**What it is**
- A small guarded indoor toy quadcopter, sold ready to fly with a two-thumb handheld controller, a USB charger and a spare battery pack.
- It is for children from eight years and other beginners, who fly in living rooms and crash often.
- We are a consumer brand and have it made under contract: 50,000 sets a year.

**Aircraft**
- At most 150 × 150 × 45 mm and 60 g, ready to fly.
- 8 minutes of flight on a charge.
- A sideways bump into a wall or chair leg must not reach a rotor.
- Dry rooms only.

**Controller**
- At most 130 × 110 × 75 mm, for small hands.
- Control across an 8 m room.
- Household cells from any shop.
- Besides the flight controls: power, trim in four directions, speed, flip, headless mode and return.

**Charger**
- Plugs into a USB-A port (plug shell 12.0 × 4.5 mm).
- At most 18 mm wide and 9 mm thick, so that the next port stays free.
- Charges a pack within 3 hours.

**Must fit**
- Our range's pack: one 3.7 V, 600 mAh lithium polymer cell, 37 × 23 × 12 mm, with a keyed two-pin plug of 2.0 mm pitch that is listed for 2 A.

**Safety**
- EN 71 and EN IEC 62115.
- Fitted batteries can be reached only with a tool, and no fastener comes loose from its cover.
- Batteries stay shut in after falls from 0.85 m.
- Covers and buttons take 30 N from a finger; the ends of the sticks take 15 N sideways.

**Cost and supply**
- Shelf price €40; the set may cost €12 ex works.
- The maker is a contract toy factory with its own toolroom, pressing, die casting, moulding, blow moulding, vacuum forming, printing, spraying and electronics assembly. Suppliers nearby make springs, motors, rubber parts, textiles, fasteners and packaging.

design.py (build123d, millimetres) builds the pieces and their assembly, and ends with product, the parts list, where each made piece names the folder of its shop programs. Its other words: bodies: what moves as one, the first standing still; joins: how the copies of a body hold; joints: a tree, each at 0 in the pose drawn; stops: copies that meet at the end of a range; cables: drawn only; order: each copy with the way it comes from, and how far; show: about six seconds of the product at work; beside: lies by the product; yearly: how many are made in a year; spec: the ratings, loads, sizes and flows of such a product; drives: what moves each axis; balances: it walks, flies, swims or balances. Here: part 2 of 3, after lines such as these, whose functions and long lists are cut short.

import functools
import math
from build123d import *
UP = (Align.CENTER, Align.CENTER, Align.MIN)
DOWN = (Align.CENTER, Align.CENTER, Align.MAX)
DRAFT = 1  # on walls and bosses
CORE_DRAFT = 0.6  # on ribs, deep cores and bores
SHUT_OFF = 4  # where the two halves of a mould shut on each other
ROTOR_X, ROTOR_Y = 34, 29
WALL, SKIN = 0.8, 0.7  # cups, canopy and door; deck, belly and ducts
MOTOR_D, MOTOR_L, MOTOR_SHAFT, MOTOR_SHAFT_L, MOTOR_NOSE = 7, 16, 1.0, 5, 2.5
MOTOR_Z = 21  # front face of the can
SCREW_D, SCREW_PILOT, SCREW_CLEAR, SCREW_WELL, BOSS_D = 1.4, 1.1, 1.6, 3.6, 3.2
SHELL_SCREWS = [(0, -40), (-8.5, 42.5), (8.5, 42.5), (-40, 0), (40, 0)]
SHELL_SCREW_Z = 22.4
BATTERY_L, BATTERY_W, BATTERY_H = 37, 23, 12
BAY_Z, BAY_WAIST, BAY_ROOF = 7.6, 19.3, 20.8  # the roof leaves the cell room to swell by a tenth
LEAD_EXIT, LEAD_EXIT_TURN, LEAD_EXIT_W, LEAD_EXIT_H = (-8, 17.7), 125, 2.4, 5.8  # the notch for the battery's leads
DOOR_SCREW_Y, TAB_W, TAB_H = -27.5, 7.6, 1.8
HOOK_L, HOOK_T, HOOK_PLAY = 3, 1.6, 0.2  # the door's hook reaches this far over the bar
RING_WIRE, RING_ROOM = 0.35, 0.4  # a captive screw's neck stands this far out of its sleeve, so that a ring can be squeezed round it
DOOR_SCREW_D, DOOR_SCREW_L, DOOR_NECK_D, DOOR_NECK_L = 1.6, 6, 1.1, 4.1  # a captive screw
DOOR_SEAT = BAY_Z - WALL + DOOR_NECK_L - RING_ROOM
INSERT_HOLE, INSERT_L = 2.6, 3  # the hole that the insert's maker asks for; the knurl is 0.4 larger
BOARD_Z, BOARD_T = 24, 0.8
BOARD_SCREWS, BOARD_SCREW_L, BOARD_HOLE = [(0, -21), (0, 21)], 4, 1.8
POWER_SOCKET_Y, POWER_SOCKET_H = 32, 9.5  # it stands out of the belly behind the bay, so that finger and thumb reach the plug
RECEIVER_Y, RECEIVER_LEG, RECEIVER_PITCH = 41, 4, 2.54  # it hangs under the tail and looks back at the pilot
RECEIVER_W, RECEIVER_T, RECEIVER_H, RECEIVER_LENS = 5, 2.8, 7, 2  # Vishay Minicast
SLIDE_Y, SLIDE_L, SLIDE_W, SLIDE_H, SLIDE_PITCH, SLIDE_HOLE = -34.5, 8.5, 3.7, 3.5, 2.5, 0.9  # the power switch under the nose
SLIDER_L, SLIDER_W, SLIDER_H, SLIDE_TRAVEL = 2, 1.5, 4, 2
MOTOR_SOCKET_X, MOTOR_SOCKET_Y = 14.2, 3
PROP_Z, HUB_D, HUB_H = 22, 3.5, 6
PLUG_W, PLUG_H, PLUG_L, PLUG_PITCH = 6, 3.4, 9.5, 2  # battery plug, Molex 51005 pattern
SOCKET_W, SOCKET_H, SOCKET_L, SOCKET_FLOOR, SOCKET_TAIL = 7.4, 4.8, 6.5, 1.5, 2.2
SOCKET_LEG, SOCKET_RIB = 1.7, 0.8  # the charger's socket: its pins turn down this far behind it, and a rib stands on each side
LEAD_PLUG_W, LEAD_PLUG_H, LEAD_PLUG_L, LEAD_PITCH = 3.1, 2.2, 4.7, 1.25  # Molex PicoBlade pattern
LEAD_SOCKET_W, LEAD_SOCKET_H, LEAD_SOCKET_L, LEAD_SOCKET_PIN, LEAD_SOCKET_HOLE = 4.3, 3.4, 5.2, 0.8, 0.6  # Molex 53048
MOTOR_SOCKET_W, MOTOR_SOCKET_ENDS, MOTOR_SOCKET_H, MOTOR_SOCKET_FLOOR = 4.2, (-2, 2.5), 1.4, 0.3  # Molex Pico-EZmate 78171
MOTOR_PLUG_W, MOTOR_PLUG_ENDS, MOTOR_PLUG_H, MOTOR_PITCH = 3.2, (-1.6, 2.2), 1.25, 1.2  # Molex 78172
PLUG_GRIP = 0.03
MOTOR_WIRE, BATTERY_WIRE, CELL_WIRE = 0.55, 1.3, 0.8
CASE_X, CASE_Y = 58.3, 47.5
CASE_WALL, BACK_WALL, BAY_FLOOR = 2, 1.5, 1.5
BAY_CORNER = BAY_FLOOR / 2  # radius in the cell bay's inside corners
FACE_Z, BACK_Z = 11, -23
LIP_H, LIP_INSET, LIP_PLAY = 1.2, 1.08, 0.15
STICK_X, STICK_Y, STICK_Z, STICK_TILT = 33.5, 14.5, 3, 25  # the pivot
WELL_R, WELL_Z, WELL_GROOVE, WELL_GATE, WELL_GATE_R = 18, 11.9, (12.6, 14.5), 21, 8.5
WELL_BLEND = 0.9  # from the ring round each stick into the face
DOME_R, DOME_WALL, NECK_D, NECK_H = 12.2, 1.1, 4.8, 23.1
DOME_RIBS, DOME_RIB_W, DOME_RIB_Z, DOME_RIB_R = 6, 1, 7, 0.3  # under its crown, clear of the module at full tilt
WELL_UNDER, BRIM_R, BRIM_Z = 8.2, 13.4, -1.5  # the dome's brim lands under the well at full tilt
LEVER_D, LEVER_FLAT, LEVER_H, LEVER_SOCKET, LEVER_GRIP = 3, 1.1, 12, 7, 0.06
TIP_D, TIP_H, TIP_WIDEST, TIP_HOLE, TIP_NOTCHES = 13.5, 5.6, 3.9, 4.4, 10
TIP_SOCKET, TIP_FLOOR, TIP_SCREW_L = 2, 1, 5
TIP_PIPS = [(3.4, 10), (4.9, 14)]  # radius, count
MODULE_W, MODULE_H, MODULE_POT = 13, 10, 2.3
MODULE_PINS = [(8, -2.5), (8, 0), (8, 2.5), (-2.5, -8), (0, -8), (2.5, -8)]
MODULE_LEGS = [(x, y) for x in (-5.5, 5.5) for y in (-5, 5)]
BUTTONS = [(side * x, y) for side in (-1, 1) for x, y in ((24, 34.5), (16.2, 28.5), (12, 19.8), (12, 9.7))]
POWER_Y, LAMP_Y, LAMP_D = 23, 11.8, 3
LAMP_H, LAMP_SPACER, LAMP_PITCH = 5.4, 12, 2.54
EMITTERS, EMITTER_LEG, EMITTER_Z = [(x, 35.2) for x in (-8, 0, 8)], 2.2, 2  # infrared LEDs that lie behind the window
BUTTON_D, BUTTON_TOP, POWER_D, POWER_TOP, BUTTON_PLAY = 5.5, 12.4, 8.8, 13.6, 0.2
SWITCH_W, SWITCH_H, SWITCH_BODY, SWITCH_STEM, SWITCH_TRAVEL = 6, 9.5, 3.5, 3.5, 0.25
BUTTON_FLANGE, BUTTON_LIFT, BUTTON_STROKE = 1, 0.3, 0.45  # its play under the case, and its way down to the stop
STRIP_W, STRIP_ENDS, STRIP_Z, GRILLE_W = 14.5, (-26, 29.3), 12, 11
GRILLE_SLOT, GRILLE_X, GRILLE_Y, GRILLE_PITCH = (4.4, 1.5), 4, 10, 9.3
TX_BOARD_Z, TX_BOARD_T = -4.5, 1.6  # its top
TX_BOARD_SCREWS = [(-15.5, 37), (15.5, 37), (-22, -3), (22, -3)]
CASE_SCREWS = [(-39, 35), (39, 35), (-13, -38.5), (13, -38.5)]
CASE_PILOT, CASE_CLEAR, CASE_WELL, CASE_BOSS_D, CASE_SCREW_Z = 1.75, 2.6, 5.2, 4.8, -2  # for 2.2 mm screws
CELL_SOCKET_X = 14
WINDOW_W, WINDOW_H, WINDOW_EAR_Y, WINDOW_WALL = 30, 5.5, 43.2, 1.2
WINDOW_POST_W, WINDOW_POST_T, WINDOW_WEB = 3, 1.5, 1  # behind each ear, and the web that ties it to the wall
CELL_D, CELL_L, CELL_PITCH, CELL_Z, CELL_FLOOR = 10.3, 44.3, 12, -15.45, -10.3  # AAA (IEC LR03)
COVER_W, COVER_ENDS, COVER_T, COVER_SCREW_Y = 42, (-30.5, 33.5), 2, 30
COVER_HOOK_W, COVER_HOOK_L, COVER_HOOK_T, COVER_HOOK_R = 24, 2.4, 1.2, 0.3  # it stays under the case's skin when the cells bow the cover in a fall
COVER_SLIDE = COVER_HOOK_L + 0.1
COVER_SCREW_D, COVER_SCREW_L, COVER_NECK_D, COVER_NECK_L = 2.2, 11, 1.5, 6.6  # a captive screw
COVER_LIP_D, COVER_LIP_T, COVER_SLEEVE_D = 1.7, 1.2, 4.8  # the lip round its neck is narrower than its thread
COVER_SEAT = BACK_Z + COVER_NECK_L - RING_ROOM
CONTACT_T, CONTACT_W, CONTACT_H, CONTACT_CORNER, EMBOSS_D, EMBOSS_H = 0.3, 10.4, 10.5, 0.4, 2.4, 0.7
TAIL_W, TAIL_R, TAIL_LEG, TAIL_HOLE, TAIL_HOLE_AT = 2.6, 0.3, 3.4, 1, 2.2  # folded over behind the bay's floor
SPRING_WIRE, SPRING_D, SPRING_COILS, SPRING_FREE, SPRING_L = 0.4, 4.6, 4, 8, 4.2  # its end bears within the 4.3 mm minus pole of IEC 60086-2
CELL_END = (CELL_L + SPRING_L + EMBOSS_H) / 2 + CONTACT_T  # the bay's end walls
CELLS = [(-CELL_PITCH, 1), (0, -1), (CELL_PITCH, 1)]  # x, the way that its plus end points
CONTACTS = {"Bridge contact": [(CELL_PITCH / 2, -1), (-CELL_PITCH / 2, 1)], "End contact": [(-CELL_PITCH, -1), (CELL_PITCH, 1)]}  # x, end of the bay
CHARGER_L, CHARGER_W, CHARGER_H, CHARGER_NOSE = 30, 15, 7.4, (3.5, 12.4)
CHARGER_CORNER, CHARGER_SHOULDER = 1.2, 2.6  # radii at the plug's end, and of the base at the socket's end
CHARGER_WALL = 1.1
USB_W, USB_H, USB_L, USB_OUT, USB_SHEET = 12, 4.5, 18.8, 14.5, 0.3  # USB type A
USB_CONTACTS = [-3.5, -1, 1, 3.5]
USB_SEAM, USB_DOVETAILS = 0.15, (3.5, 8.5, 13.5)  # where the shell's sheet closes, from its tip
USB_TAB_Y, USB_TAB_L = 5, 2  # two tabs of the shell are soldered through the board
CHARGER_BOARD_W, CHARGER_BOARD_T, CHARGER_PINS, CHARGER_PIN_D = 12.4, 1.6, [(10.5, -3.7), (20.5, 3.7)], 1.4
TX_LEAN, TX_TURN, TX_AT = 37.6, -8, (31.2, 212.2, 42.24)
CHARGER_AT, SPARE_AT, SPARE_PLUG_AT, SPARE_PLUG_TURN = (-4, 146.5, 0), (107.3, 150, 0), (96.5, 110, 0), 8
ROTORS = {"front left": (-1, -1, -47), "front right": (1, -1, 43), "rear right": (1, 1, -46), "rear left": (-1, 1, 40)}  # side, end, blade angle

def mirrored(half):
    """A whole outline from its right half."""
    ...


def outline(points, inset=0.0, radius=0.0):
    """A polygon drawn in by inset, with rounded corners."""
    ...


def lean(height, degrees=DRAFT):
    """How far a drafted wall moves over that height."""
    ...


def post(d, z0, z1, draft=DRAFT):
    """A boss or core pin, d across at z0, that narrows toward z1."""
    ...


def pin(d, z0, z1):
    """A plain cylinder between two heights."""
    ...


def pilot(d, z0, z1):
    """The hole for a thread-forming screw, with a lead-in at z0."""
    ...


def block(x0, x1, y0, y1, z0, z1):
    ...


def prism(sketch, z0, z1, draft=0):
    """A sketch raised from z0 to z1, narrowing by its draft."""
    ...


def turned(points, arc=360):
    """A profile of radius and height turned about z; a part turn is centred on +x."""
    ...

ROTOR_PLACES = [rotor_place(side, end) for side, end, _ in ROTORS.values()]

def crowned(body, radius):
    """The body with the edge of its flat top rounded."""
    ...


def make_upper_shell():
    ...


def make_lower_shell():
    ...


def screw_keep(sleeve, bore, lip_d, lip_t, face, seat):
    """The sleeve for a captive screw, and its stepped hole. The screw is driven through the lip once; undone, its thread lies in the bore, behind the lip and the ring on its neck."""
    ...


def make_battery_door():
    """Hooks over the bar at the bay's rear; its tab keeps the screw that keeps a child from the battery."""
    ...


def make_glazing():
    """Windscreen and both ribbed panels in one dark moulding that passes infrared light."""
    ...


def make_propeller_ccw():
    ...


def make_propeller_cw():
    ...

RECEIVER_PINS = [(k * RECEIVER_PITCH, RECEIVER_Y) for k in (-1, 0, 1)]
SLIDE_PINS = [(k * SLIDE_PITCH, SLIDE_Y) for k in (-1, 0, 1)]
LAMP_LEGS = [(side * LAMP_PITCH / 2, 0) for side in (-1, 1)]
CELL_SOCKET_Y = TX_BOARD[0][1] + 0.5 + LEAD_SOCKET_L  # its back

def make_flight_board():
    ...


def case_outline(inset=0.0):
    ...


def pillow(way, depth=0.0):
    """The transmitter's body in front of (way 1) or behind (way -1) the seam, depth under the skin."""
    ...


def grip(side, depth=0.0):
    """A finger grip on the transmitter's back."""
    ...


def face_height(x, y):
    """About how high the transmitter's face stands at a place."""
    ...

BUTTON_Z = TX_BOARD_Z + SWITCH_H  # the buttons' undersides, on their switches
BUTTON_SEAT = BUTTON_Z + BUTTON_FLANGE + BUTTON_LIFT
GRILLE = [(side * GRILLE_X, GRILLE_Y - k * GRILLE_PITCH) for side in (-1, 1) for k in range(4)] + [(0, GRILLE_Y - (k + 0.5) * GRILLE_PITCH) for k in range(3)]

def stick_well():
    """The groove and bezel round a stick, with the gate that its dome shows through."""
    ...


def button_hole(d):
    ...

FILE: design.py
def make_front_case():
    low, high = STRIP_ENDS
    sticks = [(side * STICK_X, STICK_Y) for side in (-1, 1)]
    with BuildPart() as case:
        add(pillow(1))
        with BuildPart(mode=Mode.PRIVATE) as ring:
            add(turned([(0, 5.5), (WELL_R + 2, 5.5), (WELL_R, WELL_Z), (WELL_GROOVE[1], WELL_Z - 0.3), (0, WELL_Z - 0.3)]))
            fillet(ring.edges().filter_by(GeomType.CIRCLE).sort_by(Axis.Z)[-1], 0.4)
        with Locations(*sticks):
            add(ring.part)
        fillet(case.edges(Select.NEW), WELL_BLEND)
        with BuildPart(mode=Mode.PRIVATE) as strip:
            with BuildSketch(Plane.XY.offset(FACE_Z - 1.2)):
                with Locations((0, (low + high) / 2)):
                    SlotOverall(high - low, STRIP_W, rotation=90)
            extrude(amount=STRIP_Z - FACE_Z + 1.2, taper=5)
            fillet(strip.edges().group_by(Axis.Z)[-1], 0.6)
        add(strip.part)
        add(pillow(1, CASE_WALL), mode=Mode.SUBTRACT)

        # Stick wells
        with Locations(*sticks):
            add(turned([(0, 4), (WELL_R - 0.6, 4), (WELL_R - 1, 10.1), (WELL_GROOVE[1], 10.1), (WELL_GROOVE[1], WELL_Z), (0, WELL_Z)]), mode=Mode.SUBTRACT)
            add(stick_well())

        # The sunken grille over the buzzer, and the lamp's hole
        with BuildSketch(Plane.XY.offset(STRIP_Z)):
            with Locations((0, (low + 1.7 + POWER_Y) / 2)):
                SlotOverall(POWER_Y - low - 1.7, GRILLE_W, rotation=90)
            with Locations((0, POWER_Y)):
                Circle(POWER_D / 2 + 2.6, mode=Mode.SUBTRACT)
        extrude(amount=-0.5, mode=Mode.SUBTRACT)
        with BuildSketch(Plane.XY.offset(STRIP_Z)):
            with Locations(*GRILLE):
                SlotOverall(*GRILLE_SLOT, rotation=90)
            with Locations((0, LAMP_Y)):
                Circle(LAMP_D / 2 + 0.15)
        extrude(amount=-4, mode=Mode.SUBTRACT)

        # Guides for the buttons
        for d, places in ((BUTTON_D, BUTTONS), (POWER_D, [(0, POWER_Y)])):
            add([Pos(x, y) * post(d + 2.9, face_height(x, y) - CASE_WALL / 2, BUTTON_SEAT) for x, y in places])
            with Locations(*places):
                add(button_hole(d), mode=Mode.SUBTRACT)

        # Bosses for the board and the rear case, and the lip that locates it
        outside = block(-70, 70, -60, 60, 1, STRIP_Z) - pillow(1, CASE_WALL / 2)
        for places, end in ((TX_BOARD_SCREWS, TX_BOARD_Z), (CASE_SCREWS, 0)):
            add([Pos(x, y) * post(CASE_BOSS_D + 0.2, face_height(x, y), end, CORE_DRAFT) - outside for x, y in places])
            add([Pos(x, y) * post(CASE_PILOT + 0.05, end, max(6.8, face_height(x, y) - 2.6), 0.55) for x, y in places], mode=Mode.SUBTRACT)
            add([Pos(x, y) * post(CASE_PILOT + 0.7, end, end + 0.4, 42) for x, y in places], mode=Mode.SUBTRACT)
        with BuildSketch():
            add(case_outline(LIP_INSET))
            add(case_outline(CASE_WALL - 0.02), mode=Mode.SUBTRACT)
            with Locations((0, CASE_Y)):
                Rectangle(WINDOW_W + 0.4, 10, mode=Mode.SUBTRACT)
        extrude(amount=-LIP_H)
    return case.part


def cell_room(grow=0.0):
    """The outline of the cell bay between its end walls."""
    with BuildSketch(mode=Mode.PRIVATE) as shape:
        Rectangle(3 * CELL_PITCH + 1 + 2 * grow, 2 * (CELL_END + grow))
    return shape.sketch


def contact_width(name):
    return CONTACT_W + CELL_PITCH * (name == "Bridge contact")


def cover_recess():
    return block(-COVER_W / 2 - 0.15, COVER_W / 2 + 0.15, COVER_ENDS[0] - 0.1, COVER_ENDS[1] + COVER_SLIDE + 1, BACK_Z - 1, BACK_Z + COVER_T)


def window_notch():
    """It narrows from the seam downward, as the window does."""
    with BuildSketch(mode=Mode.PRIVATE) as shape:
        with Locations((0, WINDOW_EAR_Y)):
            Rectangle(WINDOW_W + 0.2, CASE_Y + 1 - WINDOW_EAR_Y, align=(Align.CENTER, Align.MIN))
    return prism(shape.sketch, 0, -WINDOW_H - 0.1, SHUT_OFF)


def cell_bay(ledge):
    """The cell bay's walls and floor as one block on the cover's ledge, rounded at its foot and along its shoulders."""
    (low, high), top = COVER_ENDS, CELL_FLOOR + BAY_FLOOR
    (half, end, _), slope = cell_room(1.6).bounding_box().max, lean(top - ledge, CORE_DRAFT)
    with BuildPart(mode=Mode.PRIVATE) as bay:
        with BuildSketch(Plane.XZ) as section:
            add(outline(mirrored([(half, ledge), (half - slope, top)])))
            fillet(section.vertices().group_by(Axis.Y)[-1], BAY_CORNER + BAY_FLOOR)
        extrude(amount=end, both=True)
        with BuildSketch(Plane.YZ):
            add(outline(mirrored([(end, ledge), (end - slope, top)])))
        extrude(amount=end, both=True, mode=Mode.INTERSECT)
        add(block(-COVER_W / 2 - 1.2, COVER_W / 2 + 1.2, low - 1.2, high + COVER_SLIDE, ledge - 0.6, ledge + 1.5))
        fillet(bay.edges(Select.NEW), BAY_CORNER)
    return bay.part


def cell_pocket(ledge, length):
    """The room for the cells, with a rib between each two and all its corners rounded."""
    with BuildPart(mode=Mode.PRIVATE) as pocket:
        with BuildSketch(Plane.XY.offset(CELL_FLOOR)):
            RectangleRounded(3 * CELL_PITCH + 1, length, BAY_CORNER + 0.25)
        extrude(amount=ledge - CELL_FLOOR, taper=-CORE_DRAFT)
        with BuildSketch(Plane.XY.offset(CELL_FLOOR)):
            with GridLocations(CELL_PITCH, 1, 2, 1):
                SlotOverall(CELL_L - 12, 1.45, rotation=90)
        extrude(amount=CELL_Z - CELL_FLOOR, taper=CORE_DRAFT, mode=Mode.SUBTRACT)
        fillet(pocket.faces().sort_by(Axis.Z)[-1].edges(), BAY_CORNER)
    return pocket.part


def make_rear_case():
    low = COVER_ENDS[0]
    ledge, rail, slit, hook = BACK_Z + COVER_T, 1.5, 0.5, COVER_HOOK_W / 2 + 0.2
    with BuildPart() as case:
        add([pillow(-1), grip(-1), grip(1)])
        add([pillow(-1, BACK_WALL), grip(-1, BACK_WALL), grip(1, BACK_WALL)], mode=Mode.SUBTRACT)
        add(prism(case_outline(LIP_INSET - LIP_PLAY), -LIP_H - 0.15, 0), mode=Mode.SUBTRACT)

        # Cell bay, with a ledge for its cover
        add(cell_bay(ledge))
        add(cover_recess(), mode=Mode.SUBTRACT)
        add(block(-hook, hook, low - 2.3, low + COVER_SLIDE + COVER_HOOK_T + 0.2, BACK_Z + BACK_WALL, ledge + 1.5 + BAY_CORNER), mode=Mode.SUBTRACT)
        add(cell_pocket(ledge, 2 * (CELL_END - rail)), mode=Mode.SUBTRACT)
        with BuildSketch(Plane.XY.offset(CELL_FLOOR)):  # the contacts slide in behind rails
            for name, places in CONTACTS.items():
                for x, end in places:
                    with Locations((x, end * (CELL_END - slit / 2))):
                        Rectangle(contact_width(name) + 0.1, slit)
                    with Locations((x, end * (CELL_END - rail))):
                        Rectangle(contact_width(name) - 2.2, 2 * rail - slit)
        extrude(amount=ledge - CELL_FLOOR, taper=-CORE_DRAFT, mode=Mode.SUBTRACT)
        for x, end in sum(CONTACTS.values(), []):  # slots for the contacts' tails
            add(block(x - TAIL_W / 2 - 0.2, x + TAIL_W / 2 + 0.2, end * CELL_END, end * (CELL_END - 1.1), CELL_FLOOR, CELL_FLOOR + BAY_FLOOR), mode=Mode.SUBTRACT)

        # A pocket in which the cover's sleeve slides, and the boss for its screw
        with BuildSketch(mode=Mode.PRIVATE) as pocket:
            with Locations((0, COVER_SCREW_Y + COVER_SLIDE / 2)):
                SlotCenterToCenter(COVER_SLIDE, COVER_SLEEVE_D + 0.5, rotation=90)
        add(prism(offset(pocket.sketch, 1.2, mode=Mode.PRIVATE), ledge, COVER_SEAT + 1.2, CORE_DRAFT))
        add(prism(pocket.sketch, ledge, COVER_SEAT, CORE_DRAFT), mode=Mode.SUBTRACT)
        with Locations((0, COVER_SCREW_Y)):
            deep = BACK_Z + COVER_SCREW_L + 0.8
            add(post(CASE_BOSS_D, COVER_SEAT, deep + 1.2))
            add([post(CASE_PILOT + 0.05, COVER_SEAT, deep, 0.55), post(CASE_PILOT + 0.7, COVER_SEAT, COVER_SEAT + 0.4, 42)], mode=Mode.SUBTRACT)

        # Notch for the infrared window, and the posts behind its ears, each tied to the wall by a web under the ear
        add(window_notch(), mode=Mode.SUBTRACT)
        for top, width, depth in ((-1.5, WINDOW_POST_W, WINDOW_POST_T), (-WINDOW_H - 0.3, WINDOW_WEB, CASE_Y - WINDOW_EAR_Y + WINDOW_POST_T)):
            with BuildSketch(Plane.XY.offset(top)):
                with Locations(*[(side * (WINDOW_W / 2 + 1.4), WINDOW_EAR_Y - 0.15 - WINDOW_POST_T) for side in (-1, 1)]):
                    Rectangle(width, depth, align=(Align.CENTER, Align.MIN))
            posts = extrude(amount=-12, taper=-CORE_DRAFT, mode=Mode.PRIVATE)
            add(posts & pillow(-1, BACK_WALL / 2))

        # Screw wells, each with a socket for the front case's boss
        add(Part() + [Pos(x, y) * post(CASE_WELL + 3.4, BACK_Z, 1.2) for x, y in CASE_SCREWS] - (block(-70, 70, -60, 60, BACK_Z - 1, -3) - pillow(-1, BACK_WALL / 2)))
        with Locations(*CASE_SCREWS):
            add(post(CASE_WELL + 0.6, BACK_Z - 1, CASE_SCREW_Z, 0.8), mode=Mode.SUBTRACT)
            add(post(CASE_BOSS_D + 0.9, 1.2, 0, 12), mode=Mode.SUBTRACT)
            add(pin(CASE_CLEAR, CASE_SCREW_Z, 0), mode=Mode.SUBTRACT)
    return case.part


def make_cell_cover():
    """Slides under the rear case's skin with its hook, and keeps its screw."""
    low, high = COVER_ENDS
    under, tip, heel = BACK_Z + BACK_WALL + HOOK_PLAY, low - COVER_HOOK_L, low + COVER_HOOK_T
    sleeve, hole = screw_keep(COVER_SLEEVE_D, CASE_CLEAR, COVER_LIP_D, COVER_LIP_T, BACK_Z, COVER_SEAT)
    with BuildPart() as cover:
        with BuildSketch(Plane.XY.offset(BACK_Z)):
            with Locations((0, (low + high) / 2)):
                RectangleRounded(COVER_W, high - low, 1)
        extrude(amount=COVER_T)
        with Locations((0, COVER_SCREW_Y)):
            add(sleeve)
            add(hole, mode=Mode.SUBTRACT)
        with BuildSketch(Plane.YZ) as hook:  # rounded at its root, with a lead-in under its tip
            add(outline([(low, under), (low, BACK_Z), (heel, BACK_Z), (heel, under + COVER_HOOK_T), (tip, under + COVER_HOOK_T), (tip, under + 0.3), (tip + 0.3, under)]))
            fillet(hook.vertices().sort_by_distance((low, under, 0))[0], COVER_HOOK_R)
        extrude(amount=COVER_HOOK_W / 2, both=True)
        with BuildSketch(Plane.XY.offset(BACK_Z)):  # thumb grooves
            with Locations((0, 15)), GridLocations(1, 2.6, 1, 5):
                SlotOverall(16, 1.2)
        extrude(amount=0.3, mode=Mode.SUBTRACT)
    return cover.part


def make_infrared_window():
    """Its ears lie on z = 0 and its pane faces +z."""
    high = CASE_Y - WINDOW_EAR_Y
    pane = mirrored([(WINDOW_W / 2, -WINDOW_H / 2), (WINDOW_W / 2 - lean(WINDOW_H, SHUT_OFF), WINDOW_H / 2)])
    hollow = prism(outline(pane, WINDOW_WALL - 0.05, WINDOW_WALL / 2 + 0.2), 0, high - WINDOW_WALL, DRAFT)
    with BuildPart() as window:
        add(block(-WINDOW_W / 2 - 2.6, WINDOW_W / 2 + 2.6, -WINDOW_H / 2, WINDOW_H / 2, 0, WINDOW_WALL))
        add(prism(outline(pane), WINDOW_WALL, high, DRAFT))
        fillet(window.edges().group_by(Axis.Z)[-1], 0.5)
        add(crowned(hollow, WINDOW_WALL / 2), mode=Mode.SUBTRACT)
    return window.part


def button(d, top, hollow, bore):
    """A hollow button, trapped by its flange, which stands on z = 0, the top of the switch's plunger.
    Its skirt lands on the switch's body and takes a hard push off the contact."""
    high, skirt = top - BUTTON_Z, SWITCH_H - SWITCH_BODY - BUTTON_STROKE
    shoulder, slope = d / 2 - lean(high, CORE_DRAFT), lean(skirt, CORE_DRAFT)
    inside = [(0, high), (0, high - 1.6), (hollow / 2 - lean(high), high - 1.6), (hollow / 2, 0), (bore / 2, 0), (bore / 2 + slope, -skirt)]
    outside = [(bore / 2 + 1.05 - slope, -skirt), (bore / 2 + 1.05, 0), (d / 2 + 0.9, 0), (d / 2 + 0.9, BUTTON_FLANGE), (d / 2, BUTTON_FLANGE), (shoulder, high - 0.7)]
    with BuildPart(mode=Mode.PRIVATE) as cap:
        with BuildSketch(Plane.XZ) as section:
            with BuildLine():
                Polyline(*dict.fromkeys(inside + outside))
                TangentArc((0, high), (shoulder, high - 0.7), tangent=(1, 0))
            make_face()
            fillet(section.vertices().sort_by_distance((shoulder, high - 0.7, 0))[0], 0.7)
        revolve(axis=Axis.Z)
    return cap.part


def make_small_button():
    return button(BUTTON_D, BUTTON_TOP, SWITCH_STEM - 0.9, SWITCH_STEM + 0.5)


def make_power_button():
    with BuildPart() as cap:
        add(button(POWER_D, POWER_TOP, POWER_D - 2.2, POWER_D - 2.2))
        add(post(2.4, POWER_TOP - BUTTON_Z - 1.6, 0))  # bears on the plunger
    return cap.part


def lever_section(grip=0.0):
    """The stick's lever, with a flat that clocks the dome."""
    with BuildSketch(mode=Mode.PRIVATE) as shape:
        Circle((LEVER_D - grip) / 2)
        with Locations((LEVER_FLAT + 1, 0)):
            Rectangle(2, LEVER_D, mode=Mode.SUBTRACT)
    return shape.sketch


def brim_height(r):
    """The top of the dome's brim, a cone that lies flat under the well at full tilt."""
    tilt = math.radians(STICK_TILT)
    return (WELL_UNDER - STICK_Z - r * math.sin(tilt)) / math.cos(tilt)


def make_stick_dome():
    """About the stick's pivot. The front case keeps it on its lever and stops its brim, so that a hard thumb doesn't bend the lever against the module's own end."""
    mouth, seat, top = LEVER_H - LEVER_SOCKET, LEVER_H - 2.9, NECK_H + TIP_SOCKET
    inner, deep = DOME_R - DOME_WALL, top + TIP_FLOOR - TIP_SCREW_L - 0.6
    rim = brim_height(DOME_R)
    with BuildPart() as dome:
        Sphere(DOME_R)
        Sphere(inner, mode=Mode.SUBTRACT)
        split(bisect_by=Plane.XY.offset(rim))
        add(turned([(inner, rim), (inner + 0.6, BRIM_Z), (BRIM_R, BRIM_Z), (BRIM_R - 0.03, brim_height(BRIM_R - 0.03)), (DOME_R, rim)]))
        add(post(NECK_D + 0.4, inner - 0.1, top))
        fillet(dome.edges().filter_by(GeomType.CIRCLE).sort_by_distance((NECK_D / 2, 0, DOME_R))[0], 1)
        with BuildPart(mode=Mode.PRIVATE) as ribs:  # they tie the lever's socket to the dome
            with BuildSketch(Plane.XY.offset(inner)):
                with PolarLocations(LEVER_D / 2, DOME_RIBS, 180 / DOME_RIBS):
                    Rectangle(DOME_R, DOME_RIB_W, align=(Align.MIN, Align.CENTER))
            extrude(amount=DOME_RIB_Z - inner, taper=CORE_DRAFT)
            Sphere(DOME_R - DOME_WALL / 2, mode=Mode.INTERSECT)
        add([post(NECK_D + 0.8, inner, mouth - 0.4), ribs.part])
        fillet(dome.edges(Select.NEW), DOME_RIB_R)
        add([prism(lever_section(LEVER_GRIP), seat, LEVER_H), prism(lever_section(LEVER_GRIP), seat, mouth - 0.4, -CORE_DRAFT)], mode=Mode.SUBTRACT)
        add(post(LEVER_D + 0.6, mouth - 0.4, mouth, 42), mode=Mode.SUBTRACT)
        add(post(1.9, LEVER_H, deep - 1, CORE_DRAFT), mode=Mode.SUBTRACT)  # cores out the neck
        add(pilot(SCREW_PILOT, top, deep), mode=Mode.SUBTRACT)
    return dome.part


def make_thumb_tip():
    """Sits on the end of the dome's neck and is screwed to it through its hollow."""
    bore, floor, groove = NECK_D / 2 + 0.08, TIP_SOCKET + TIP_FLOOR, TIP_H - 1.6
    with BuildPart() as tip:
        with BuildSketch(Plane.XZ) as section:
            add(outline([(bore + 0.2, 0), (bore + 1.05, 0), (bore + 1.1, groove), (4.75, groove), (4.8, 1.2), (TIP_D / 2 - 0.5, 1.2), (TIP_D / 2, TIP_WIDEST), (TIP_D / 2 - 0.05, TIP_H),
                         (TIP_HOLE / 2, TIP_H), (TIP_HOLE / 2 - 0.05, floor), (SCREW_CLEAR / 2, floor), (SCREW_CLEAR / 2, TIP_SOCKET), (bore - 0.03, TIP_SOCKET), (bore, 0.3)]))
            fillet(section.vertices().sort_by_distance((TIP_D / 2, TIP_H, 0))[0], 1.2)
        revolve(axis=Axis.Z)
        with PolarLocations(TIP_D / 2 + 0.5, TIP_NOTCHES, 180 / TIP_NOTCHES):
            add(pin(2.2, 0, TIP_H), mode=Mode.SUBTRACT)
        for radius, count in TIP_PIPS:
            with PolarLocations(radius, count, 180 / count):
                add(post(0.8, TIP_H - 0.1, TIP_H + 0.25, 35))
    return tip.part


EMBOSS_X = CELL_Z - CELL_FLOOR + CONTACT_H
TAIL_FOLD = CONTACT_H + BAY_FLOOR
TAIL_BEND = math.pi / 2 * (TAIL_R + CONTACT_T / 2)


def emboss_places(name):
    return [(EMBOSS_X, y) for y in ([-CELL_PITCH / 2, CELL_PITCH / 2] if name == "Bridge contact" else [0])]


def contact_outline(name):
    """The flat: x runs from the edge under the cover down through the bay's floor."""
    half, end = contact_width(name) / 2, TAIL_FOLD + TAIL_BEND + TAIL_LEG
    return [(0, -half), (CONTACT_H, -half), (CONTACT_H, -TAIL_W / 2), (end, -TAIL_W / 2), (end, TAIL_W / 2), (CONTACT_H, TAIL_W / 2), (CONTACT_H, half), (0, half)]


def flat_contact(name):
    """As stamped: a raised seat for each cell or its spring, and a tail with a hole for a lead."""
    with BuildPart(mode=Mode.PRIVATE) as plate:
        with BuildSketch():
            add(outline(contact_outline(name), radius=CONTACT_CORNER))
            with Locations((TAIL_FOLD + TAIL_BEND + TAIL_HOLE_AT, 0)):
                Circle(TAIL_HOLE / 2, mode=Mode.SUBTRACT)
        extrude(amount=CONTACT_T)
        with Locations(*emboss_places(name)):
            add(post(EMBOSS_D + 2 * EMBOSS_H, CONTACT_T, CONTACT_T + EMBOSS_H, 45))
            add(post(EMBOSS_D + 2 * EMBOSS_H, 0, EMBOSS_H, 45), mode=Mode.SUBTRACT)
    return plate.part

def contact(name):
    """As fitted, with its tail folded over the bay's end wall."""
    flat, fold = flat_contact(name), Axis((TAIL_FOLD, 0, -TAIL_R), (0, 1, 0))
    with BuildPart(mode=Mode.PRIVATE) as plate:
        add(flat)
        split(bisect_by=Plane.YZ.offset(TAIL_FOLD), keep=Keep.BOTTOM)
        revolve(plate.faces().sort_by(Axis.X)[-1], fold, 90)
        add((Pos(-TAIL_BEND) * (flat & block(TAIL_FOLD + TAIL_BEND, 30, -TAIL_W, TAIL_W, -1, 1))).rotate(fold, 90))
    return plate.part


def make_cell_spring():
    """Soldered to a contact, under a cell's minus end."""
    with BuildPart() as spring:
        Cylinder(SPRING_D / 2, SPRING_L, align=UP)
        Cylinder(SPRING_D / 2 - SPRING_WIRE, SPRING_L, align=UP, mode=Mode.SUBTRACT)
    return spring.part


def make_bridge_contact():
    return contact("Bridge contact")


def make_end_contact():
    return contact("End contact")


def charger_mouths():
    """The openings for the USB plug and the battery socket."""
    seam = CHARGER_H / 2
    return [block(-1, USB_L - USB_OUT + 0.5, -USB_W / 2 - 0.1, USB_W / 2 + 0.1, seam - USB_H / 2 - 0.05, seam + USB_H / 2 + 0.05),
            block(CHARGER_L - CHARGER_WALL - 0.5, CHARGER_L + 1, -SOCKET_W / 2 - 0.1, SOCKET_W / 2 + 0.1, seam - SOCKET_H / 2 - 0.05, seam + SOCKET_H / 2 + 0.05)]


def charger_half(way):
    """Half of the charger's case, above (way 1) or below (way -1) its seam, notched for plug and socket."""
    seam, (nose, narrow) = CHARGER_H / 2, CHARGER_NOSE
    half = [(0, CHARGER_W / 2), (CHARGER_L - nose, CHARGER_W / 2), (CHARGER_L - nose, narrow / 2), (CHARGER_L, narrow / 2)]
    plan = half + [(x, -y) for x, y in reversed(half)]
    with BuildPart(mode=Mode.PRIVATE) as case:
        with BuildSketch(Plane.XY.offset(seam)) as rim:  # only the lid is stepped at the socket's end
            if way > 0:
                add(outline(plan))
            else:
                Rectangle(CHARGER_L, CHARGER_W, align=(Align.MIN, Align.CENTER))
            fillet([v for v in rim.vertices() if v.X > 0], 0.6 if way > 0 else CHARGER_SHOULDER)
            fillet(rim.vertices().group_by(Axis.X)[0], CHARGER_CORNER)
        extrude(amount=way * seam, taper=DRAFT)
        fillet(case.edges().group_by(Axis.Z)[-(way > 0)], 0.4)
        add(prism(outline(plan, CHARGER_WALL), seam, seam + way * (seam - CHARGER_WALL), DRAFT), mode=Mode.SUBTRACT)
        cradle, half = USB_L - USB_OUT - 0.1, (CHARGER_W - CHARGER_WALL) / 2
        add(block(cradle - CHARGER_WALL, cradle, -half, half, seam, seam + way * (seam - CHARGER_WALL / 2)))  # takes a sideways push on the plug off its tails
        add(charger_mouths(), mode=Mode.SUBTRACT)
    return case.part


def make_charger_base():
    seam, r = CHARGER_H / 2, CHARGER_PIN_D / 2
    with BuildPart() as base:
        add(charger_half(-1))
        with Locations(*CHARGER_PINS):  # pins locate the board and the lid, which is welded on by ultrasound
            add(turned([(0, CHARGER_WALL), (1.3, CHARGER_WALL), (1.25, seam - CHARGER_BOARD_T), (r, seam - CHARGER_BOARD_T), (r, seam + 1.8), (r - 0.3, seam + 2.1), (0, seam + 2.1)]))
    return base.part


def make_charger_lid():
    seam = CHARGER_H / 2
    with BuildPart() as lid:
        add(charger_half(1))
        with Locations(*CHARGER_PINS):
            add(post(CHARGER_PIN_D + 2.2, CHARGER_H - CHARGER_WALL, seam))
            add(pin(CHARGER_PIN_D + 0.1, seam, CHARGER_H - CHARGER_WALL), mode=Mode.SUBTRACT)
    return lid.part


# ---- Bought parts ----
def make_motor():
    """Coreless motor: can, magnet, bushes and brush cap; the front face lies on z = 0."""
    with BuildPart() as can:
        Cylinder(MOTOR_D / 2, MOTOR_L, align=DOWN)
        fillet(can.edges().sort_by(Axis.Z)[-1], 0.4)
        Cylinder(MOTOR_NOSE / 2, 0.5, align=UP)
        add(pin(MOTOR_D - 1, -MOTOR_L, 0.4 - MOTOR_L), mode=Mode.SUBTRACT)  # the brush cap lies inside the rim
        add(pin(MOTOR_SHAFT + 0.06, 2 - MOTOR_L, 0.5), mode=Mode.SUBTRACT)
        add(turned([(2.4, -2), (3.1, -2), (3.1, 2 - MOTOR_L), (0, 2 - MOTOR_L), (0, 3.2 - MOTOR_L), (2.4, 3.2 - MOTOR_L)]), mode=Mode.SUBTRACT)  # air gap round the magnet
    return can.part


def make_motor_rotor():
    """Its shaft with the cup-shaped coil."""
    with BuildPart() as rotor:
        add(pin(MOTOR_SHAFT, 2.05 - MOTOR_L, MOTOR_SHAFT_L))
        chamfer(rotor.edges().sort_by(Axis.Z)[-1], 0.1)
        add(turned([(2.6, -2.5), (2.9, -2.5), (2.9, 2.4 - MOTOR_L), (0, 2.4 - MOTOR_L), (0, 3.1 - MOTOR_L), (2.6, 3.1 - MOTOR_L)]))
    return rotor.part


BATTERY_TAPE = 2.2  # of the taped end that stands out of the sleeve


def make_battery():
    """The pouch cell in its shrink sleeve, lying on z = 0 with its leads toward +x."""
    end = BATTERY_L / 2 - BATTERY_TAPE
    with BuildPart() as pack:
        for x, less in ((-BATTERY_L / 2, 1.6), (1.2 - BATTERY_L / 2, 0), (end - 4, 0), (end, 1.4)):
            with BuildSketch(Plane.YZ.offset(x)):
                with Locations((0, BATTERY_H / 2)):
                    RectangleRounded(BATTERY_W - less, BATTERY_H - less, 1.8)
        loft(ruled=True)
    return pack.part


def make_battery_guard():
    """Its protection board and thermistor under glass-fibre tape."""
    with BuildPart() as guard:
        with BuildSketch(Plane.YZ.offset(BATTERY_L / 2 - BATTERY_TAPE)):
            with Locations((0, BATTERY_H / 2)):
                RectangleRounded(BATTERY_W - 3, BATTERY_H - 3, 2.2)
        extrude(amount=BATTERY_TAPE)
        fillet(guard.edges().group_by(Axis.X)[-1], 1.8)
    return guard.part


def keyed(width, height):
    """A plug's section: two corners are cut off, so that it goes in one way only."""
    key = height / 5
    return outline(mirrored([(width / 2, -height / 2), (width / 2, height / 2 - key), (width / 2 - key, height / 2)]))


def plug(width, height, length, pitch):
    """As it sits in its socket."""
    with BuildPart(mode=Mode.PRIVATE) as housing:
        add(prism(keyed(width, height), SOCKET_FLOOR, SOCKET_FLOOR + length))
        chamfer(housing.edges().group_by(Axis.Z)[0], 0.2)
        with GridLocations(pitch, 1, 2, 1):
            add(block(-pitch / 4, pitch / 4, -pitch / 4, pitch / 4, SOCKET_FLOOR, SOCKET_FLOOR + length / 2), mode=Mode.SUBTRACT)
    return housing.part


def make_battery_plug():
    with BuildPart() as housing:
        add(plug(PLUG_W, PLUG_H, PLUG_L, PLUG_PITCH))
        with Locations((0, -PLUG_H / 2, SOCKET_FLOOR + 3.2)), GridLocations(PLUG_PITCH, 1, 2, 1):  # windows for the contacts' barbs
            Box(1, 1, 1.4, mode=Mode.SUBTRACT)
    return housing.part


def make_lead_plug():
    return plug(LEAD_PLUG_W, LEAD_PLUG_H, LEAD_PLUG_L, LEAD_PITCH)


def battery_socket_shell(back):
    """The keyed housing for the battery's plug, with its two pins; its back lies on z = back."""
    with BuildPart(mode=Mode.PRIVATE) as socket:
        add(block(-SOCKET_W / 2, SOCKET_W / 2, -SOCKET_H / 2, SOCKET_H / 2, back, SOCKET_L))
        add(prism(keyed(PLUG_W - PLUG_GRIP, PLUG_H - PLUG_GRIP), SOCKET_FLOOR, SOCKET_L), mode=Mode.SUBTRACT)
        with GridLocations(PLUG_PITCH, 1, 2, 1):
            add(block(-0.3, 0.3, -0.15, 0.15, SOCKET_FLOOR, SOCKET_L - 1.5))
    return socket.part


def make_battery_socket():
    """Top entry: it stands on the board, and its pins go through."""
    back = SOCKET_L - POWER_SOCKET_H
    with BuildPart() as socket:
        add(battery_socket_shell(back))
        with GridLocations(PLUG_PITCH, 1, 2, 1):
            add(block(-0.3, 0.3, -0.15, 0.15, back - SOCKET_TAIL, back))
    return socket.part


def make_charger_socket():
    """Side entry: its pins turn down through the board, and its ribs bear behind the case's end wall when the plug is pulled."""
    with BuildPart() as socket:
        add(battery_socket_shell(0))
        with GridLocations(SOCKET_W + SOCKET_RIB, 1, 2, 1):
            Box(SOCKET_RIB, 3, SOCKET_L - CHARGER_WALL - 0.1, align=UP)
        with GridLocations(PLUG_PITCH, 1, 2, 1):
            add([block(-0.3, 0.3, 0, 0.3, -SOCKET_LEG, 0), block(-0.3, 0.3, -SOCKET_TAIL, 0.3, -SOCKET_LEG - 0.15, 0.15 - SOCKET_LEG)])
    return socket.part


def make_lead_socket():
    """Side entry: its -y face lies on the board, and its pins go through."""
    with BuildPart() as socket:
        Box(LEAD_SOCKET_W, LEAD_SOCKET_H, LEAD_SOCKET_L, align=UP)
        add(prism(keyed(LEAD_PLUG_W - PLUG_GRIP, LEAD_PLUG_H - PLUG_GRIP), SOCKET_FLOOR, LEAD_SOCKET_L), mode=Mode.SUBTRACT)
        with GridLocations(LEAD_PITCH, 1, 2, 1):
            add(block(-0.16, 0.16, -0.1, 0.1, 1, LEAD_SOCKET_L - 1.5))
            add(block(-0.16, 0.16, -LEAD_SOCKET_H / 2 - 2.4, -LEAD_SOCKET_H / 2, LEAD_SOCKET_PIN - 0.1, LEAD_SOCKET_PIN + 0.1))
    return socket.part


def motor_plug_outline(grip=0.0):
    """Seen from above, with its leads toward +x; two corners are cut off, so that it goes in one way only."""
    (back, front), half = MOTOR_PLUG_ENDS, MOTOR_PLUG_W / 2
    side = [(back, half - 0.5), (back + 0.5, half), (front, half)]
    return outline(side + [(x, -y) for x, y in reversed(side)], grip / 2)


def make_motor_plug():
    """It is pressed into its socket from above."""
    with BuildPart() as housing:
        add(prism(motor_plug_outline(), MOTOR_SOCKET_FLOOR, MOTOR_SOCKET_FLOOR + MOTOR_PLUG_H))
        chamfer(housing.edges().group_by(Axis.Z)[0], 0.1)
    return housing.part


def make_motor_socket():
    """It lies on the board with two tails at its back."""
    (back, front), half = MOTOR_SOCKET_ENDS, MOTOR_SOCKET_W / 2
    with BuildPart() as socket:
        add(block(back, front, -half, half, 0, MOTOR_SOCKET_H))
        add(prism(motor_plug_outline(PLUG_GRIP), MOTOR_SOCKET_FLOOR, MOTOR_SOCKET_H), mode=Mode.SUBTRACT)
        add(block(0, front, -MOTOR_PITCH + 0.2, MOTOR_PITCH - 0.2, 2 * MOTOR_SOCKET_FLOOR, MOTOR_SOCKET_H), mode=Mode.SUBTRACT)  # for the leads
        with GridLocations(1, MOTOR_PITCH, 1, 2):
            add(block(back - 0.2, back, -0.15, 0.15, 0, 0.15))
    return socket.part


def make_infrared_receiver():
    """It stands on its legs over the board, which lies on z = 0; its lens looks toward -y."""
    with BuildPart() as receiver:
        with Locations((0, 0, RECEIVER_LEG)):
            Box(RECEIVER_W, RECEIVER_T, RECEIVER_H, align=UP)
        with Locations((0, -RECEIVER_T / 2, RECEIVER_LEG + RECEIVER_H - RECEIVER_W / 2)):
            Sphere(RECEIVER_LENS, rotation=(90, 0, 0))
        with GridLocations(RECEIVER_PITCH, 1, len(RECEIVER_PINS), 1):
            add(block(-0.25, 0.25, -0.15, 0.15, -2, RECEIVER_LEG + 0.5))
    return receiver.part


def screw(d, length, head, high, point, neck=None):
    """Pan head screw with a cross recess; point is the length of its tapered tip. A captive one has a plain neck: diameter and length."""
    shank = [(d / 2, -neck[1]), (neck[0] / 2, -neck[1]), (neck[0] / 2, 0)] if neck else [(d / 2, 0)]
    with BuildPart(mode=Mode.PRIVATE) as body:
        add(turned([(0, -length), (d / 2 - point / 2, -length), (d / 2, point - length), *shank, (head / 2, 0), (head / 2, 0.55 * high), (0.35 * head, high), (0, high)]))
        with PolarLocations(0, 2, angular_range=180):
            add(block(-0.5 * d, 0.5 * d, -0.1 * d, 0.1 * d, 0.4 * high, high), mode=Mode.SUBTRACT)
    return body.part


def tapping_screw(d, length):
    return screw(d, length, round(1.9 * d, 1), 0.83 * d, 0.8 * d)


def make_shell_screw():
    return tapping_screw(SCREW_D, 5)


def make_board_screw():
    return tapping_screw(SCREW_D, BOARD_SCREW_L)


def make_tip_screw():
    return tapping_screw(SCREW_D, TIP_SCREW_L)


def make_door_screw():
    return screw(DOOR_SCREW_D, DOOR_SCREW_L, 2 * DOOR_SCREW_D, 1.3, 0.2, (DOOR_NECK_D, DOOR_NECK_L))


def make_cover_screw():
    return screw(COVER_SCREW_D, COVER_SCREW_L, 4.2, 1.8, 0.6, (COVER_NECK_D, COVER_NECK_L))


def neck_ring(d):
    """Squeezed shut round a captive screw's neck, it keeps the thread from its lip; it lies on z = 0."""
    return turned([(d / 2, 0), (d / 2 + RING_WIRE, 0), (d / 2 + RING_WIRE, RING_WIRE), (d / 2, RING_WIRE)], 330)


def make_door_ring():
    return neck_ring(DOOR_NECK_D)


def make_cover_ring():
    return neck_ring(COVER_NECK_D)


def make_door_insert():
    with BuildPart() as insert:
        Cylinder(INSERT_HOLE / 2, INSERT_L, align=DOWN)
        Cylinder(DOOR_SCREW_D / 2, INSERT_L, align=DOWN, mode=Mode.SUBTRACT)
    return insert.part


def make_case_screw():
    return tapping_screw(2.2, 8)


def make_cell():
    with BuildPart() as cell:
        Cylinder(CELL_D / 2, CELL_L - 1.2, align=UP)
        chamfer(cell.edges().filter_by(GeomType.CIRCLE), 0.4)
        add(pin(3.7, CELL_L - 1.2, CELL_L))
    return cell.part


def make_stick_module():
    """The sprung gimbal's frame with its two potentiometers, standing on the board."""
    pivot, half = STICK_Z - TX_BOARD_Z, MODULE_W / 2
    with BuildPart() as module:
        Box(MODULE_W, MODULE_W, MODULE_H, align=UP)
        with PolarLocations(0, 2, -90, 180):
            add(block(half, half + MODULE_POT, -4, 4, 0, MODULE_H - 0.5))
        add(block(1.5 - half, half - 1.5, 1.5 - half, half - 1.5, 3, MODULE_H), mode=Mode.SUBTRACT)
        with Locations((0, 0, pivot)):
            Cylinder(1.03, MODULE_W, rotation=(0, 90, 0), mode=Mode.SUBTRACT)
        with Locations(*MODULE_PINS, *MODULE_LEGS):
            add(pin(0.8, -2.6, 0))
    return module.part


def make_stick_cradle():
    """Rocks in the frame about x and carries the lever's pin."""
    with BuildPart() as cradle:
        Box(MODULE_W - 3.1, 6.6, 3.6)
        Cylinder(1, MODULE_W - 0.2, rotation=(0, 90, 0))
        Box(7, LEVER_D + 0.1, 3.6, mode=Mode.SUBTRACT)
        Cylinder(0.78, 6.6, rotation=(90, 0, 0), mode=Mode.SUBTRACT)
    return cradle.part


def make_stick_lever():
    with BuildPart() as lever:
        add(pin(LEVER_D, -2, LEVER_H - LEVER_SOCKET - 1))
        add(prism(lever_section(), LEVER_H - LEVER_SOCKET - 1, LEVER_H))
        Cylinder(0.75, 6.4, rotation=(90, 0, 0))
    return lever.part


def make_switch():
    with BuildPart() as body:
        Box(SWITCH_W, SWITCH_W, SWITCH_BODY, align=UP)
        add(pin(SWITCH_STEM + 0.2, SWITCH_BODY - 0.8 - SWITCH_TRAVEL, SWITCH_BODY), mode=Mode.SUBTRACT)
        with GridLocations(SWITCH_W + 1.5, 4.5, 2, 2):
            Box(1.5, 0.7, 0.3, align=UP)
    return body.part


def make_switch_plunger():
    with BuildPart() as plunger:
        add(pin(SWITCH_STEM, SWITCH_BODY - 0.8, SWITCH_H))
    return plunger.part


def make_slide_switch():
    """It stands on z = 0 with its pins below."""
    with BuildPart() as body:
        Box(SLIDE_L, SLIDE_W, SLIDE_H, align=UP)
        with Locations((0, 0, SLIDE_H)):
            Box(SLIDER_L + SLIDE_TRAVEL, SLIDER_W + 0.1, 2, align=DOWN, mode=Mode.SUBTRACT)
        with GridLocations(SLIDE_PITCH, 1, len(SLIDE_PINS), 1):
            Box(0.6, 0.4, 3.2, align=DOWN)
    return body.part


def make_slider():
    with BuildPart() as slider:
        with Locations((0, 0, SLIDE_H - 2)):
            Box(SLIDER_L, SLIDER_W, SLIDER_H + 2, align=UP)
        chamfer(slider.edges().group_by(Axis.Z)[-1], 0.2)
    return slider.part


def make_lamp():
    """A 3 mm LED on long legs; the board's top lies on z = 0."""
    with BuildPart() as lamp:
        add(pin(LAMP_D, LAMP_SPACER, LAMP_SPACER + LAMP_H))
        fillet(lamp.edges().sort_by(Axis.Z)[-1], 1.4)
        add(pin(LAMP_D + 0.8, LAMP_SPACER, LAMP_SPACER + 1))
        with Locations(*LAMP_LEGS):
            add(pin(0.6, -2.6, LAMP_SPACER))
    return lamp.part


def make_infrared_lamp():
    """A 3 mm LED that lies on the board and shines along +y; its legs go down at the origin."""
    with BuildPart() as lamp:
        with Locations(Plane((0, EMITTER_LEG, EMITTER_Z), z_dir=(0, 1, 0)).location):
            add([pin(LAMP_D, 0, LAMP_H), pin(LAMP_D + 0.8, 0, 1)])
        fillet(lamp.edges().sort_by(Axis.Y)[-1], 1.4)
        with Locations(*LAMP_LEGS):
            add([block(-0.25, 0.25, -0.25, 0.25, -2.6, EMITTER_Z), block(-0.25, 0.25, -0.25, EMITTER_LEG, EMITTER_Z - 0.25, EMITTER_Z + 0.25)])
    return lamp.part


def make_lamp_spacer():
    with BuildPart() as spacer:
        Cylinder(LAMP_D / 2 + 0.9, LAMP_SPACER, align=UP)
        with Locations(*LAMP_LEGS):
            Cylinder(0.4, LAMP_SPACER, align=UP, mode=Mode.SUBTRACT)
    return spacer.part


def make_usb_shell():
    """Its back edge lies on z = 0 and it points to +z."""
    with BuildPart() as shell:
        with BuildSketch():
            RectangleRounded(USB_W, USB_H, 0.5)
            RectangleRounded(USB_W - 2 * USB_SHEET, USB_H - 2 * USB_SHEET, 0.2, mode=Mode.SUBTRACT)
        extrude(amount=USB_L)
        with Locations(*[(side * 2.8, 0, USB_L - 6.2) for side in (-1, 1)]):
            Box(2.3, 2 * USB_H, 2.3, mode=Mode.SUBTRACT)
        with Locations(*[(side * 2.8, USB_H / 2, USB_L - 11) for side in (-1, 1)]):
            Box(2.3, 1, 1.8, mode=Mode.SUBTRACT)
        with BuildSketch(Plane.XZ.offset(-USB_H / 2)):  # the dovetailed seam
            with BuildLine():
                dovetail = ((0, 0.6), (-0.9, 0.9), (-0.9, -0.9), (0, -0.6))
                Polyline((0, USB_L), *[(x, USB_L - at + z) for at in USB_DOVETAILS for x, z in dovetail], (0, 0))
            trace(line_width=USB_SEAM)
        extrude(amount=USB_SEAM, mode=Mode.SUBTRACT)
        for side in (-1, 1):  # the tabs lie on the board, and their ends go through it
            inner, outer = side * (USB_TAB_Y - USB_SHEET / 2), side * (USB_TAB_Y + USB_SHEET / 2)
            add([block(side * (USB_W / 2 - USB_SHEET), side * USB_W / 2, 0, 1.2, -USB_TAB_L - 0.4, 0),
                 block(inner, side * USB_W / 2, 0, USB_SHEET, -USB_TAB_L - 0.4, 0.4 - USB_TAB_L),
                 block(inner, outer, -SOCKET_TAIL, 0, -USB_TAB_L - 0.4, 0.4 - USB_TAB_L)])
    return shell.part


def make_usb_insert():
    """The tongue with its four contacts, whose tails lie on the board."""
    with BuildPart() as insert:
        with BuildSketch():
            RectangleRounded(USB_W - 2 * USB_SHEET, USB_H - 2 * USB_SHEET, 0.2)
        extrude(amount=USB_L - USB_SHEET)
        add(block(-USB_W, USB_W, 0, USB_H, USB_L - 9, USB_L), mode=Mode.SUBTRACT)
        with Locations(*[(x, 0) for x in USB_CONTACTS]):
            add(block(-0.6, 0.6, 0, 0.1, -3, USB_L - 1))
    return insert.part


# ---- Places ----
TX = Pos(*TX_AT) * Rot(0, 0, TX_TURN) * Rot(90 - TX_LEAN, 0, 0)
CHARGER = Pos(*CHARGER_AT)
BATTERY = Location((0, 0, BAY_Z), 90)
SPARE = Location(SPARE_AT, 180)
SPARE_PLUG = Location(SPARE_PLUG_AT, SPARE_PLUG_TURN) * Plane((SOCKET_FLOOR + PLUG_L, 0, PLUG_H / 2), x_dir=(0, 1, 0), z_dir=(-1, 0, 0)).location
POWER_SOCKET = Pos(0, POWER_SOCKET_Y, BOARD_Z + SOCKET_L - POWER_SOCKET_H) * Rot(180, 0, 0)
RECEIVER = Pos(0, RECEIVER_Y, BOARD_Z) * Rot(180, 0, 0)
SLIDE_SWITCH = Pos(0, SLIDE_Y, BOARD_Z) * Rot(180, 0, 0)
MOTOR_SOCKETS = [Location((side * MOTOR_SOCKET_X, end * MOTOR_SOCKET_Y, BOARD_Z + BOARD_T), 90 - 90 * side) for side, end, _ in ROTORS.values()]
CELL_SOCKET = TX * Plane((CELL_SOCKET_X, CELL_SOCKET_Y, TX_BOARD_Z + LEAD_SOCKET_H / 2), x_dir=(1, 0, 0), z_dir=(0, -1, 0)).location
USB_PLUG = CHARGER * Plane((USB_L - USB_OUT, 0, CHARGER_H / 2), x_dir=(0, -1, 0), z_dir=(-1, 0, 0)).location
CHARGER_SOCKET = CHARGER * Plane((CHARGER_L - SOCKET_L, 0, CHARGER_H / 2), x_dir=(0, 1, 0), z_dir=(1, 0, 0)).location
STICKS = [TX * Pos(side * STICK_X, STICK_Y, STICK_Z) for side in (-1, 1)]
SWITCHES = [TX * Pos(x, y, TX_BOARD_Z) for x, y in BUTTONS + [(0, POWER_Y)]]
CELL_SEATS = [TX * Pos(x, -way * (CELL_END - CONTACT_T), CELL_Z) * Rot(-90 * way, 0, 0) for x, way in CELLS]
FLIP = Rot(180, 0, 0)


def contact_place(x, end):
    return TX * Plane((x, end * CELL_END, CELL_FLOOR - CONTACT_H), x_dir=(0, 0, 1), z_dir=(0, -end, 0)).location


def point(place, x=0.0, y=0.0, z=0.0):
    return [round(v, 3) for v in (place * Pos(x, y, z)).position]


def heading(place, x, y, z):
    return [round(v, 6) for v in (place * Pos(x, y, z)).position - place.position]


def cable(d, finish, corners):
    """A wire through corners, each rounded to a little over three diameters."""
    corners = [Vector(c) for c in corners]
    through = [(corners[0], (corners[1] - corners[0]).normalized())]
    for before, at, after in zip(corners, corners[1:], corners[2:]):
        come, go = (at - before).normalized(), (after - at).normalized()
        half, radius = math.radians(come.get_angle(go)) / 2, 3.1 * d
        reach = radius * math.tan(half)
        middle = at + (go - come).normalized() * radius * (1 / math.cos(half) - 1)
        stations = [(at - come * reach, come), (middle, (come + go).normalized()), (at + go * reach, go)] if half > 0.2 else [(middle, (come + go).normalized())]
        through += [s for s in stations if (s[0] - through[-1][0]).length > 0.3]
    if (corners[-1] - through[-1][0]).length < 0.3:
        through.pop()
    through.append((corners[-1], (corners[-1] - corners[-2]).normalized()))
    return {"d": d, "finish": finish, "through": [["frame", [round(v, 3) for v in p], [round(v, 4) for v in way]] for p, way in through]}


def motor_lead(k, pole):
    """From the brush cap, up the cup's channel, along the inner spoke and round the board's edge into its plug."""
    side, end, _ = list(ROTORS.values())[k]
    across, cap, level = pole * 0.3, MOTOR_Z - MOTOR_L + 0.4, BOARD_Z + BOARD_T + MOTOR_SOCKET_FLOOR + MOTOR_PLUG_H / 2
    spoke = [point(ROTOR_PLACES[k], r, across, z) for r, z in ((0.5, cap), (0.5, cap - 1.71), (4, cap - 1.71), (4.1, 17.3), (14, 18.5), (20, 20.1), (25, 21.9), (28.4 + side * end * across, 22.2))]
    lane, mouth = MOTOR_SOCKET_Y - side * end * pole * MOTOR_PITCH / 2, MOTOR_SOCKET_X + MOTOR_PLUG_ENDS[1]
    inside = [(side * x, end * lane, z) for x, z in ((17, 22.2), (mouth + 3.2, 22.2), (mouth + 3.2, level), (mouth, level))]
    colours = ("red pvc", "blue pvc") if side != end else ("white pvc", "black pvc")
    return cable(MOTOR_WIRE, colours[pole < 0], spoke + inside)


def battery_lead(pole):
    """From the corner of the pack's taped end, out through the bay's notch and in one sweep up into its plug."""
    notch = Location((*LEAD_EXIT, BAY_Z + 3.8 - 0.7 * pole), LEAD_EXIT_TURN)
    x, y, z = point(POWER_SOCKET, pole * PLUG_PITCH / 2, 0, SOCKET_FLOOR + PLUG_L)
    low = z - 4.9 - 0.8 * pole
    return cable(BATTERY_WIRE, ("red pvc", "black pvc")[pole < 0], [point(notch), point(notch, 9, 0, -0.4), (-11.5, y + 1.5, low + 0.6), (x, y, low), (x, y, z)])


def spare_lead(pole):
    """One sweep from the taped end of the pack to its plug."""
    end, near = BATTERY_L / 2, BATTERY_W / 2
    stations = [(point(SPARE, end - 0.8, near - 3.5, 3.8 + 0.8 * pole), heading(SPARE, 0.45, 1, -0.15)),
                (point(SPARE, end + 4.4 - 0.9 * pole, near + 15.5, 1.8 + 0.7 * pole), heading(SPARE, 0, 1, 0)),
                (point(SPARE_PLUG, pole * PLUG_PITCH / 2, 0, SOCKET_FLOOR + PLUG_L), heading(SPARE_PLUG, 0, 0, -1))]
    return {"d": BATTERY_WIRE, "finish": ("red pvc", "black pvc")[pole < 0], "through": [["frame", *station] for station in stations]}


def cell_lead(x, end):
    """From an end contact's tail to the plug on the transmitter's board, with a loop that lets the case be opened."""
    tail, level = CELL_FLOOR + BAY_FLOOR + TAIL_R + CONTACT_T, TX_BOARD_Z + LEAD_SOCKET_H / 2
    lane, mouth = CELL_SOCKET_X + end * LEAD_PITCH / 2, CELL_SOCKET_Y - SOCKET_FLOOR - LEAD_PLUG_L
    start = (x, end * (CELL_END + TAIL_R + TAIL_HOLE_AT), tail + CELL_WIRE / 2)
    loop = [(x, -18, start[2]), (32, -18, -7), (32, -30, -5), (lane, -30, level)] if end > 0 else [(-32, -30, -7), (-32, -18, -5), (-8, -18, level), (lane, -24, level)]
    return cable(CELL_WIRE, ("red pvc", "black pvc")[end < 0], [point(TX, *c) for c in (start, *loop, (lane, mouth, level))])


if __name__ == "__main__":
    motor, motor_rotor, propeller_ccw, propeller_cw = make_motor(), make_motor_rotor(), make_propeller_ccw(), make_propeller_cw()
    battery, battery_guard, battery_plug = make_battery(), make_battery_guard(), make_battery_plug()
    motor_plug, motor_socket = make_motor_plug(), make_motor_socket()
    shell_screw, board_screw, case_screw = make_shell_screw(), make_board_screw(), make_case_screw()
    stick_module, stick_cradle, stick_lever, stick_dome, thumb_tip = make_stick_module(), make_stick_cradle(), make_stick_lever(), make_stick_dome(), make_thumb_tip()
    switch, switch_plunger, small_button = make_switch(), make_switch_plunger(), make_small_button()
    cell, cell_spring, bridge_contact, end_contact = make_cell(), make_cell_spring(), make_bridge_contact(), make_end_contact()
    tip_screw, infrared_lamp = make_tip_screw(), make_infrared_lamp()
    assembly = Compound(children=[
        Location() * make_lower_shell(),  # Lower shell-1
        Location() * make_upper_shell(),  # Upper shell-1
        Location() * make_glazing(),  # Glazing-1
        Location() * make_battery_door(),  # Battery door-1
        *[place * Pos(0, 0, MOTOR_Z) * motor for place in ROTOR_PLACES[::2]],  # Motor
        *[place * Pos(0, 0, MOTOR_Z) * motor_rotor for place in ROTOR_PLACES[::2]],  # Motor rotor
        *[place * Pos(0, 0, MOTOR_Z) * motor for place in ROTOR_PLACES[1::2]],  # Reverse motor
        *[place * Pos(0, 0, MOTOR_Z) * motor_rotor for place in ROTOR_PLACES[1::2]],  # Reverse motor rotor
        *[Location((s * ROTOR_X, e * ROTOR_Y, PROP_Z), angle) * propeller_ccw for s, e, angle in ROTORS.values() if s == e],  # Propeller CCW
        *[Location((s * ROTOR_X, e * ROTOR_Y, PROP_Z), angle) * propeller_cw for s, e, angle in ROTORS.values() if s != e],  # Propeller CW
        Pos(0, 0, BOARD_Z) * make_flight_board(),  # Flight board-1
        RECEIVER * make_infrared_receiver(),  # Infrared receiver-1
        SLIDE_SWITCH * make_slide_switch(),  # Slide switch-1
        SLIDE_SWITCH * Pos(-SLIDE_TRAVEL / 2, 0, 0) * make_slider(),  # Slider-1
        *[Pos(x, y, BOARD_Z + BOARD_T) * board_screw for x, y in BOARD_SCREWS],  # Board screw
        *[Pos(x, y, SHELL_SCREW_Z) * FLIP * shell_screw for x, y in SHELL_SCREWS],  # Shell screw
        Pos(0, DOOR_SCREW_Y, DOOR_SEAT) * FLIP * make_door_insert(),  # Door insert-1
        Pos(0, DOOR_SCREW_Y, BAY_Z - WALL) * FLIP * make_door_screw(),  # Door screw-1
        Pos(0, DOOR_SCREW_Y, DOOR_SEAT - RING_ROOM) * make_door_ring(),  # Door ring-1
        *[place * motor_socket for place in MOTOR_SOCKETS],  # Motor socket
        *[place * motor_plug for place in MOTOR_SOCKETS],  # Motor plug
        CELL_SOCKET * make_lead_socket(),  # Lead socket-1
        CELL_SOCKET * make_lead_plug(),  # Lead plug-1
        *[place * battery for place in (BATTERY, SPARE)],  # Battery
        *[place * battery_guard for place in (BATTERY, SPARE)],  # Battery guard
        *[place * battery_plug for place in (POWER_SOCKET, SPARE_PLUG)],  # Battery plug
        POWER_SOCKET * make_battery_socket(),  # Battery socket-1
        TX * make_front_case(),  # Front case-1
        TX * make_rear_case(),  # Rear case-1
        TX * make_cell_cover(),  # Cell cover-1
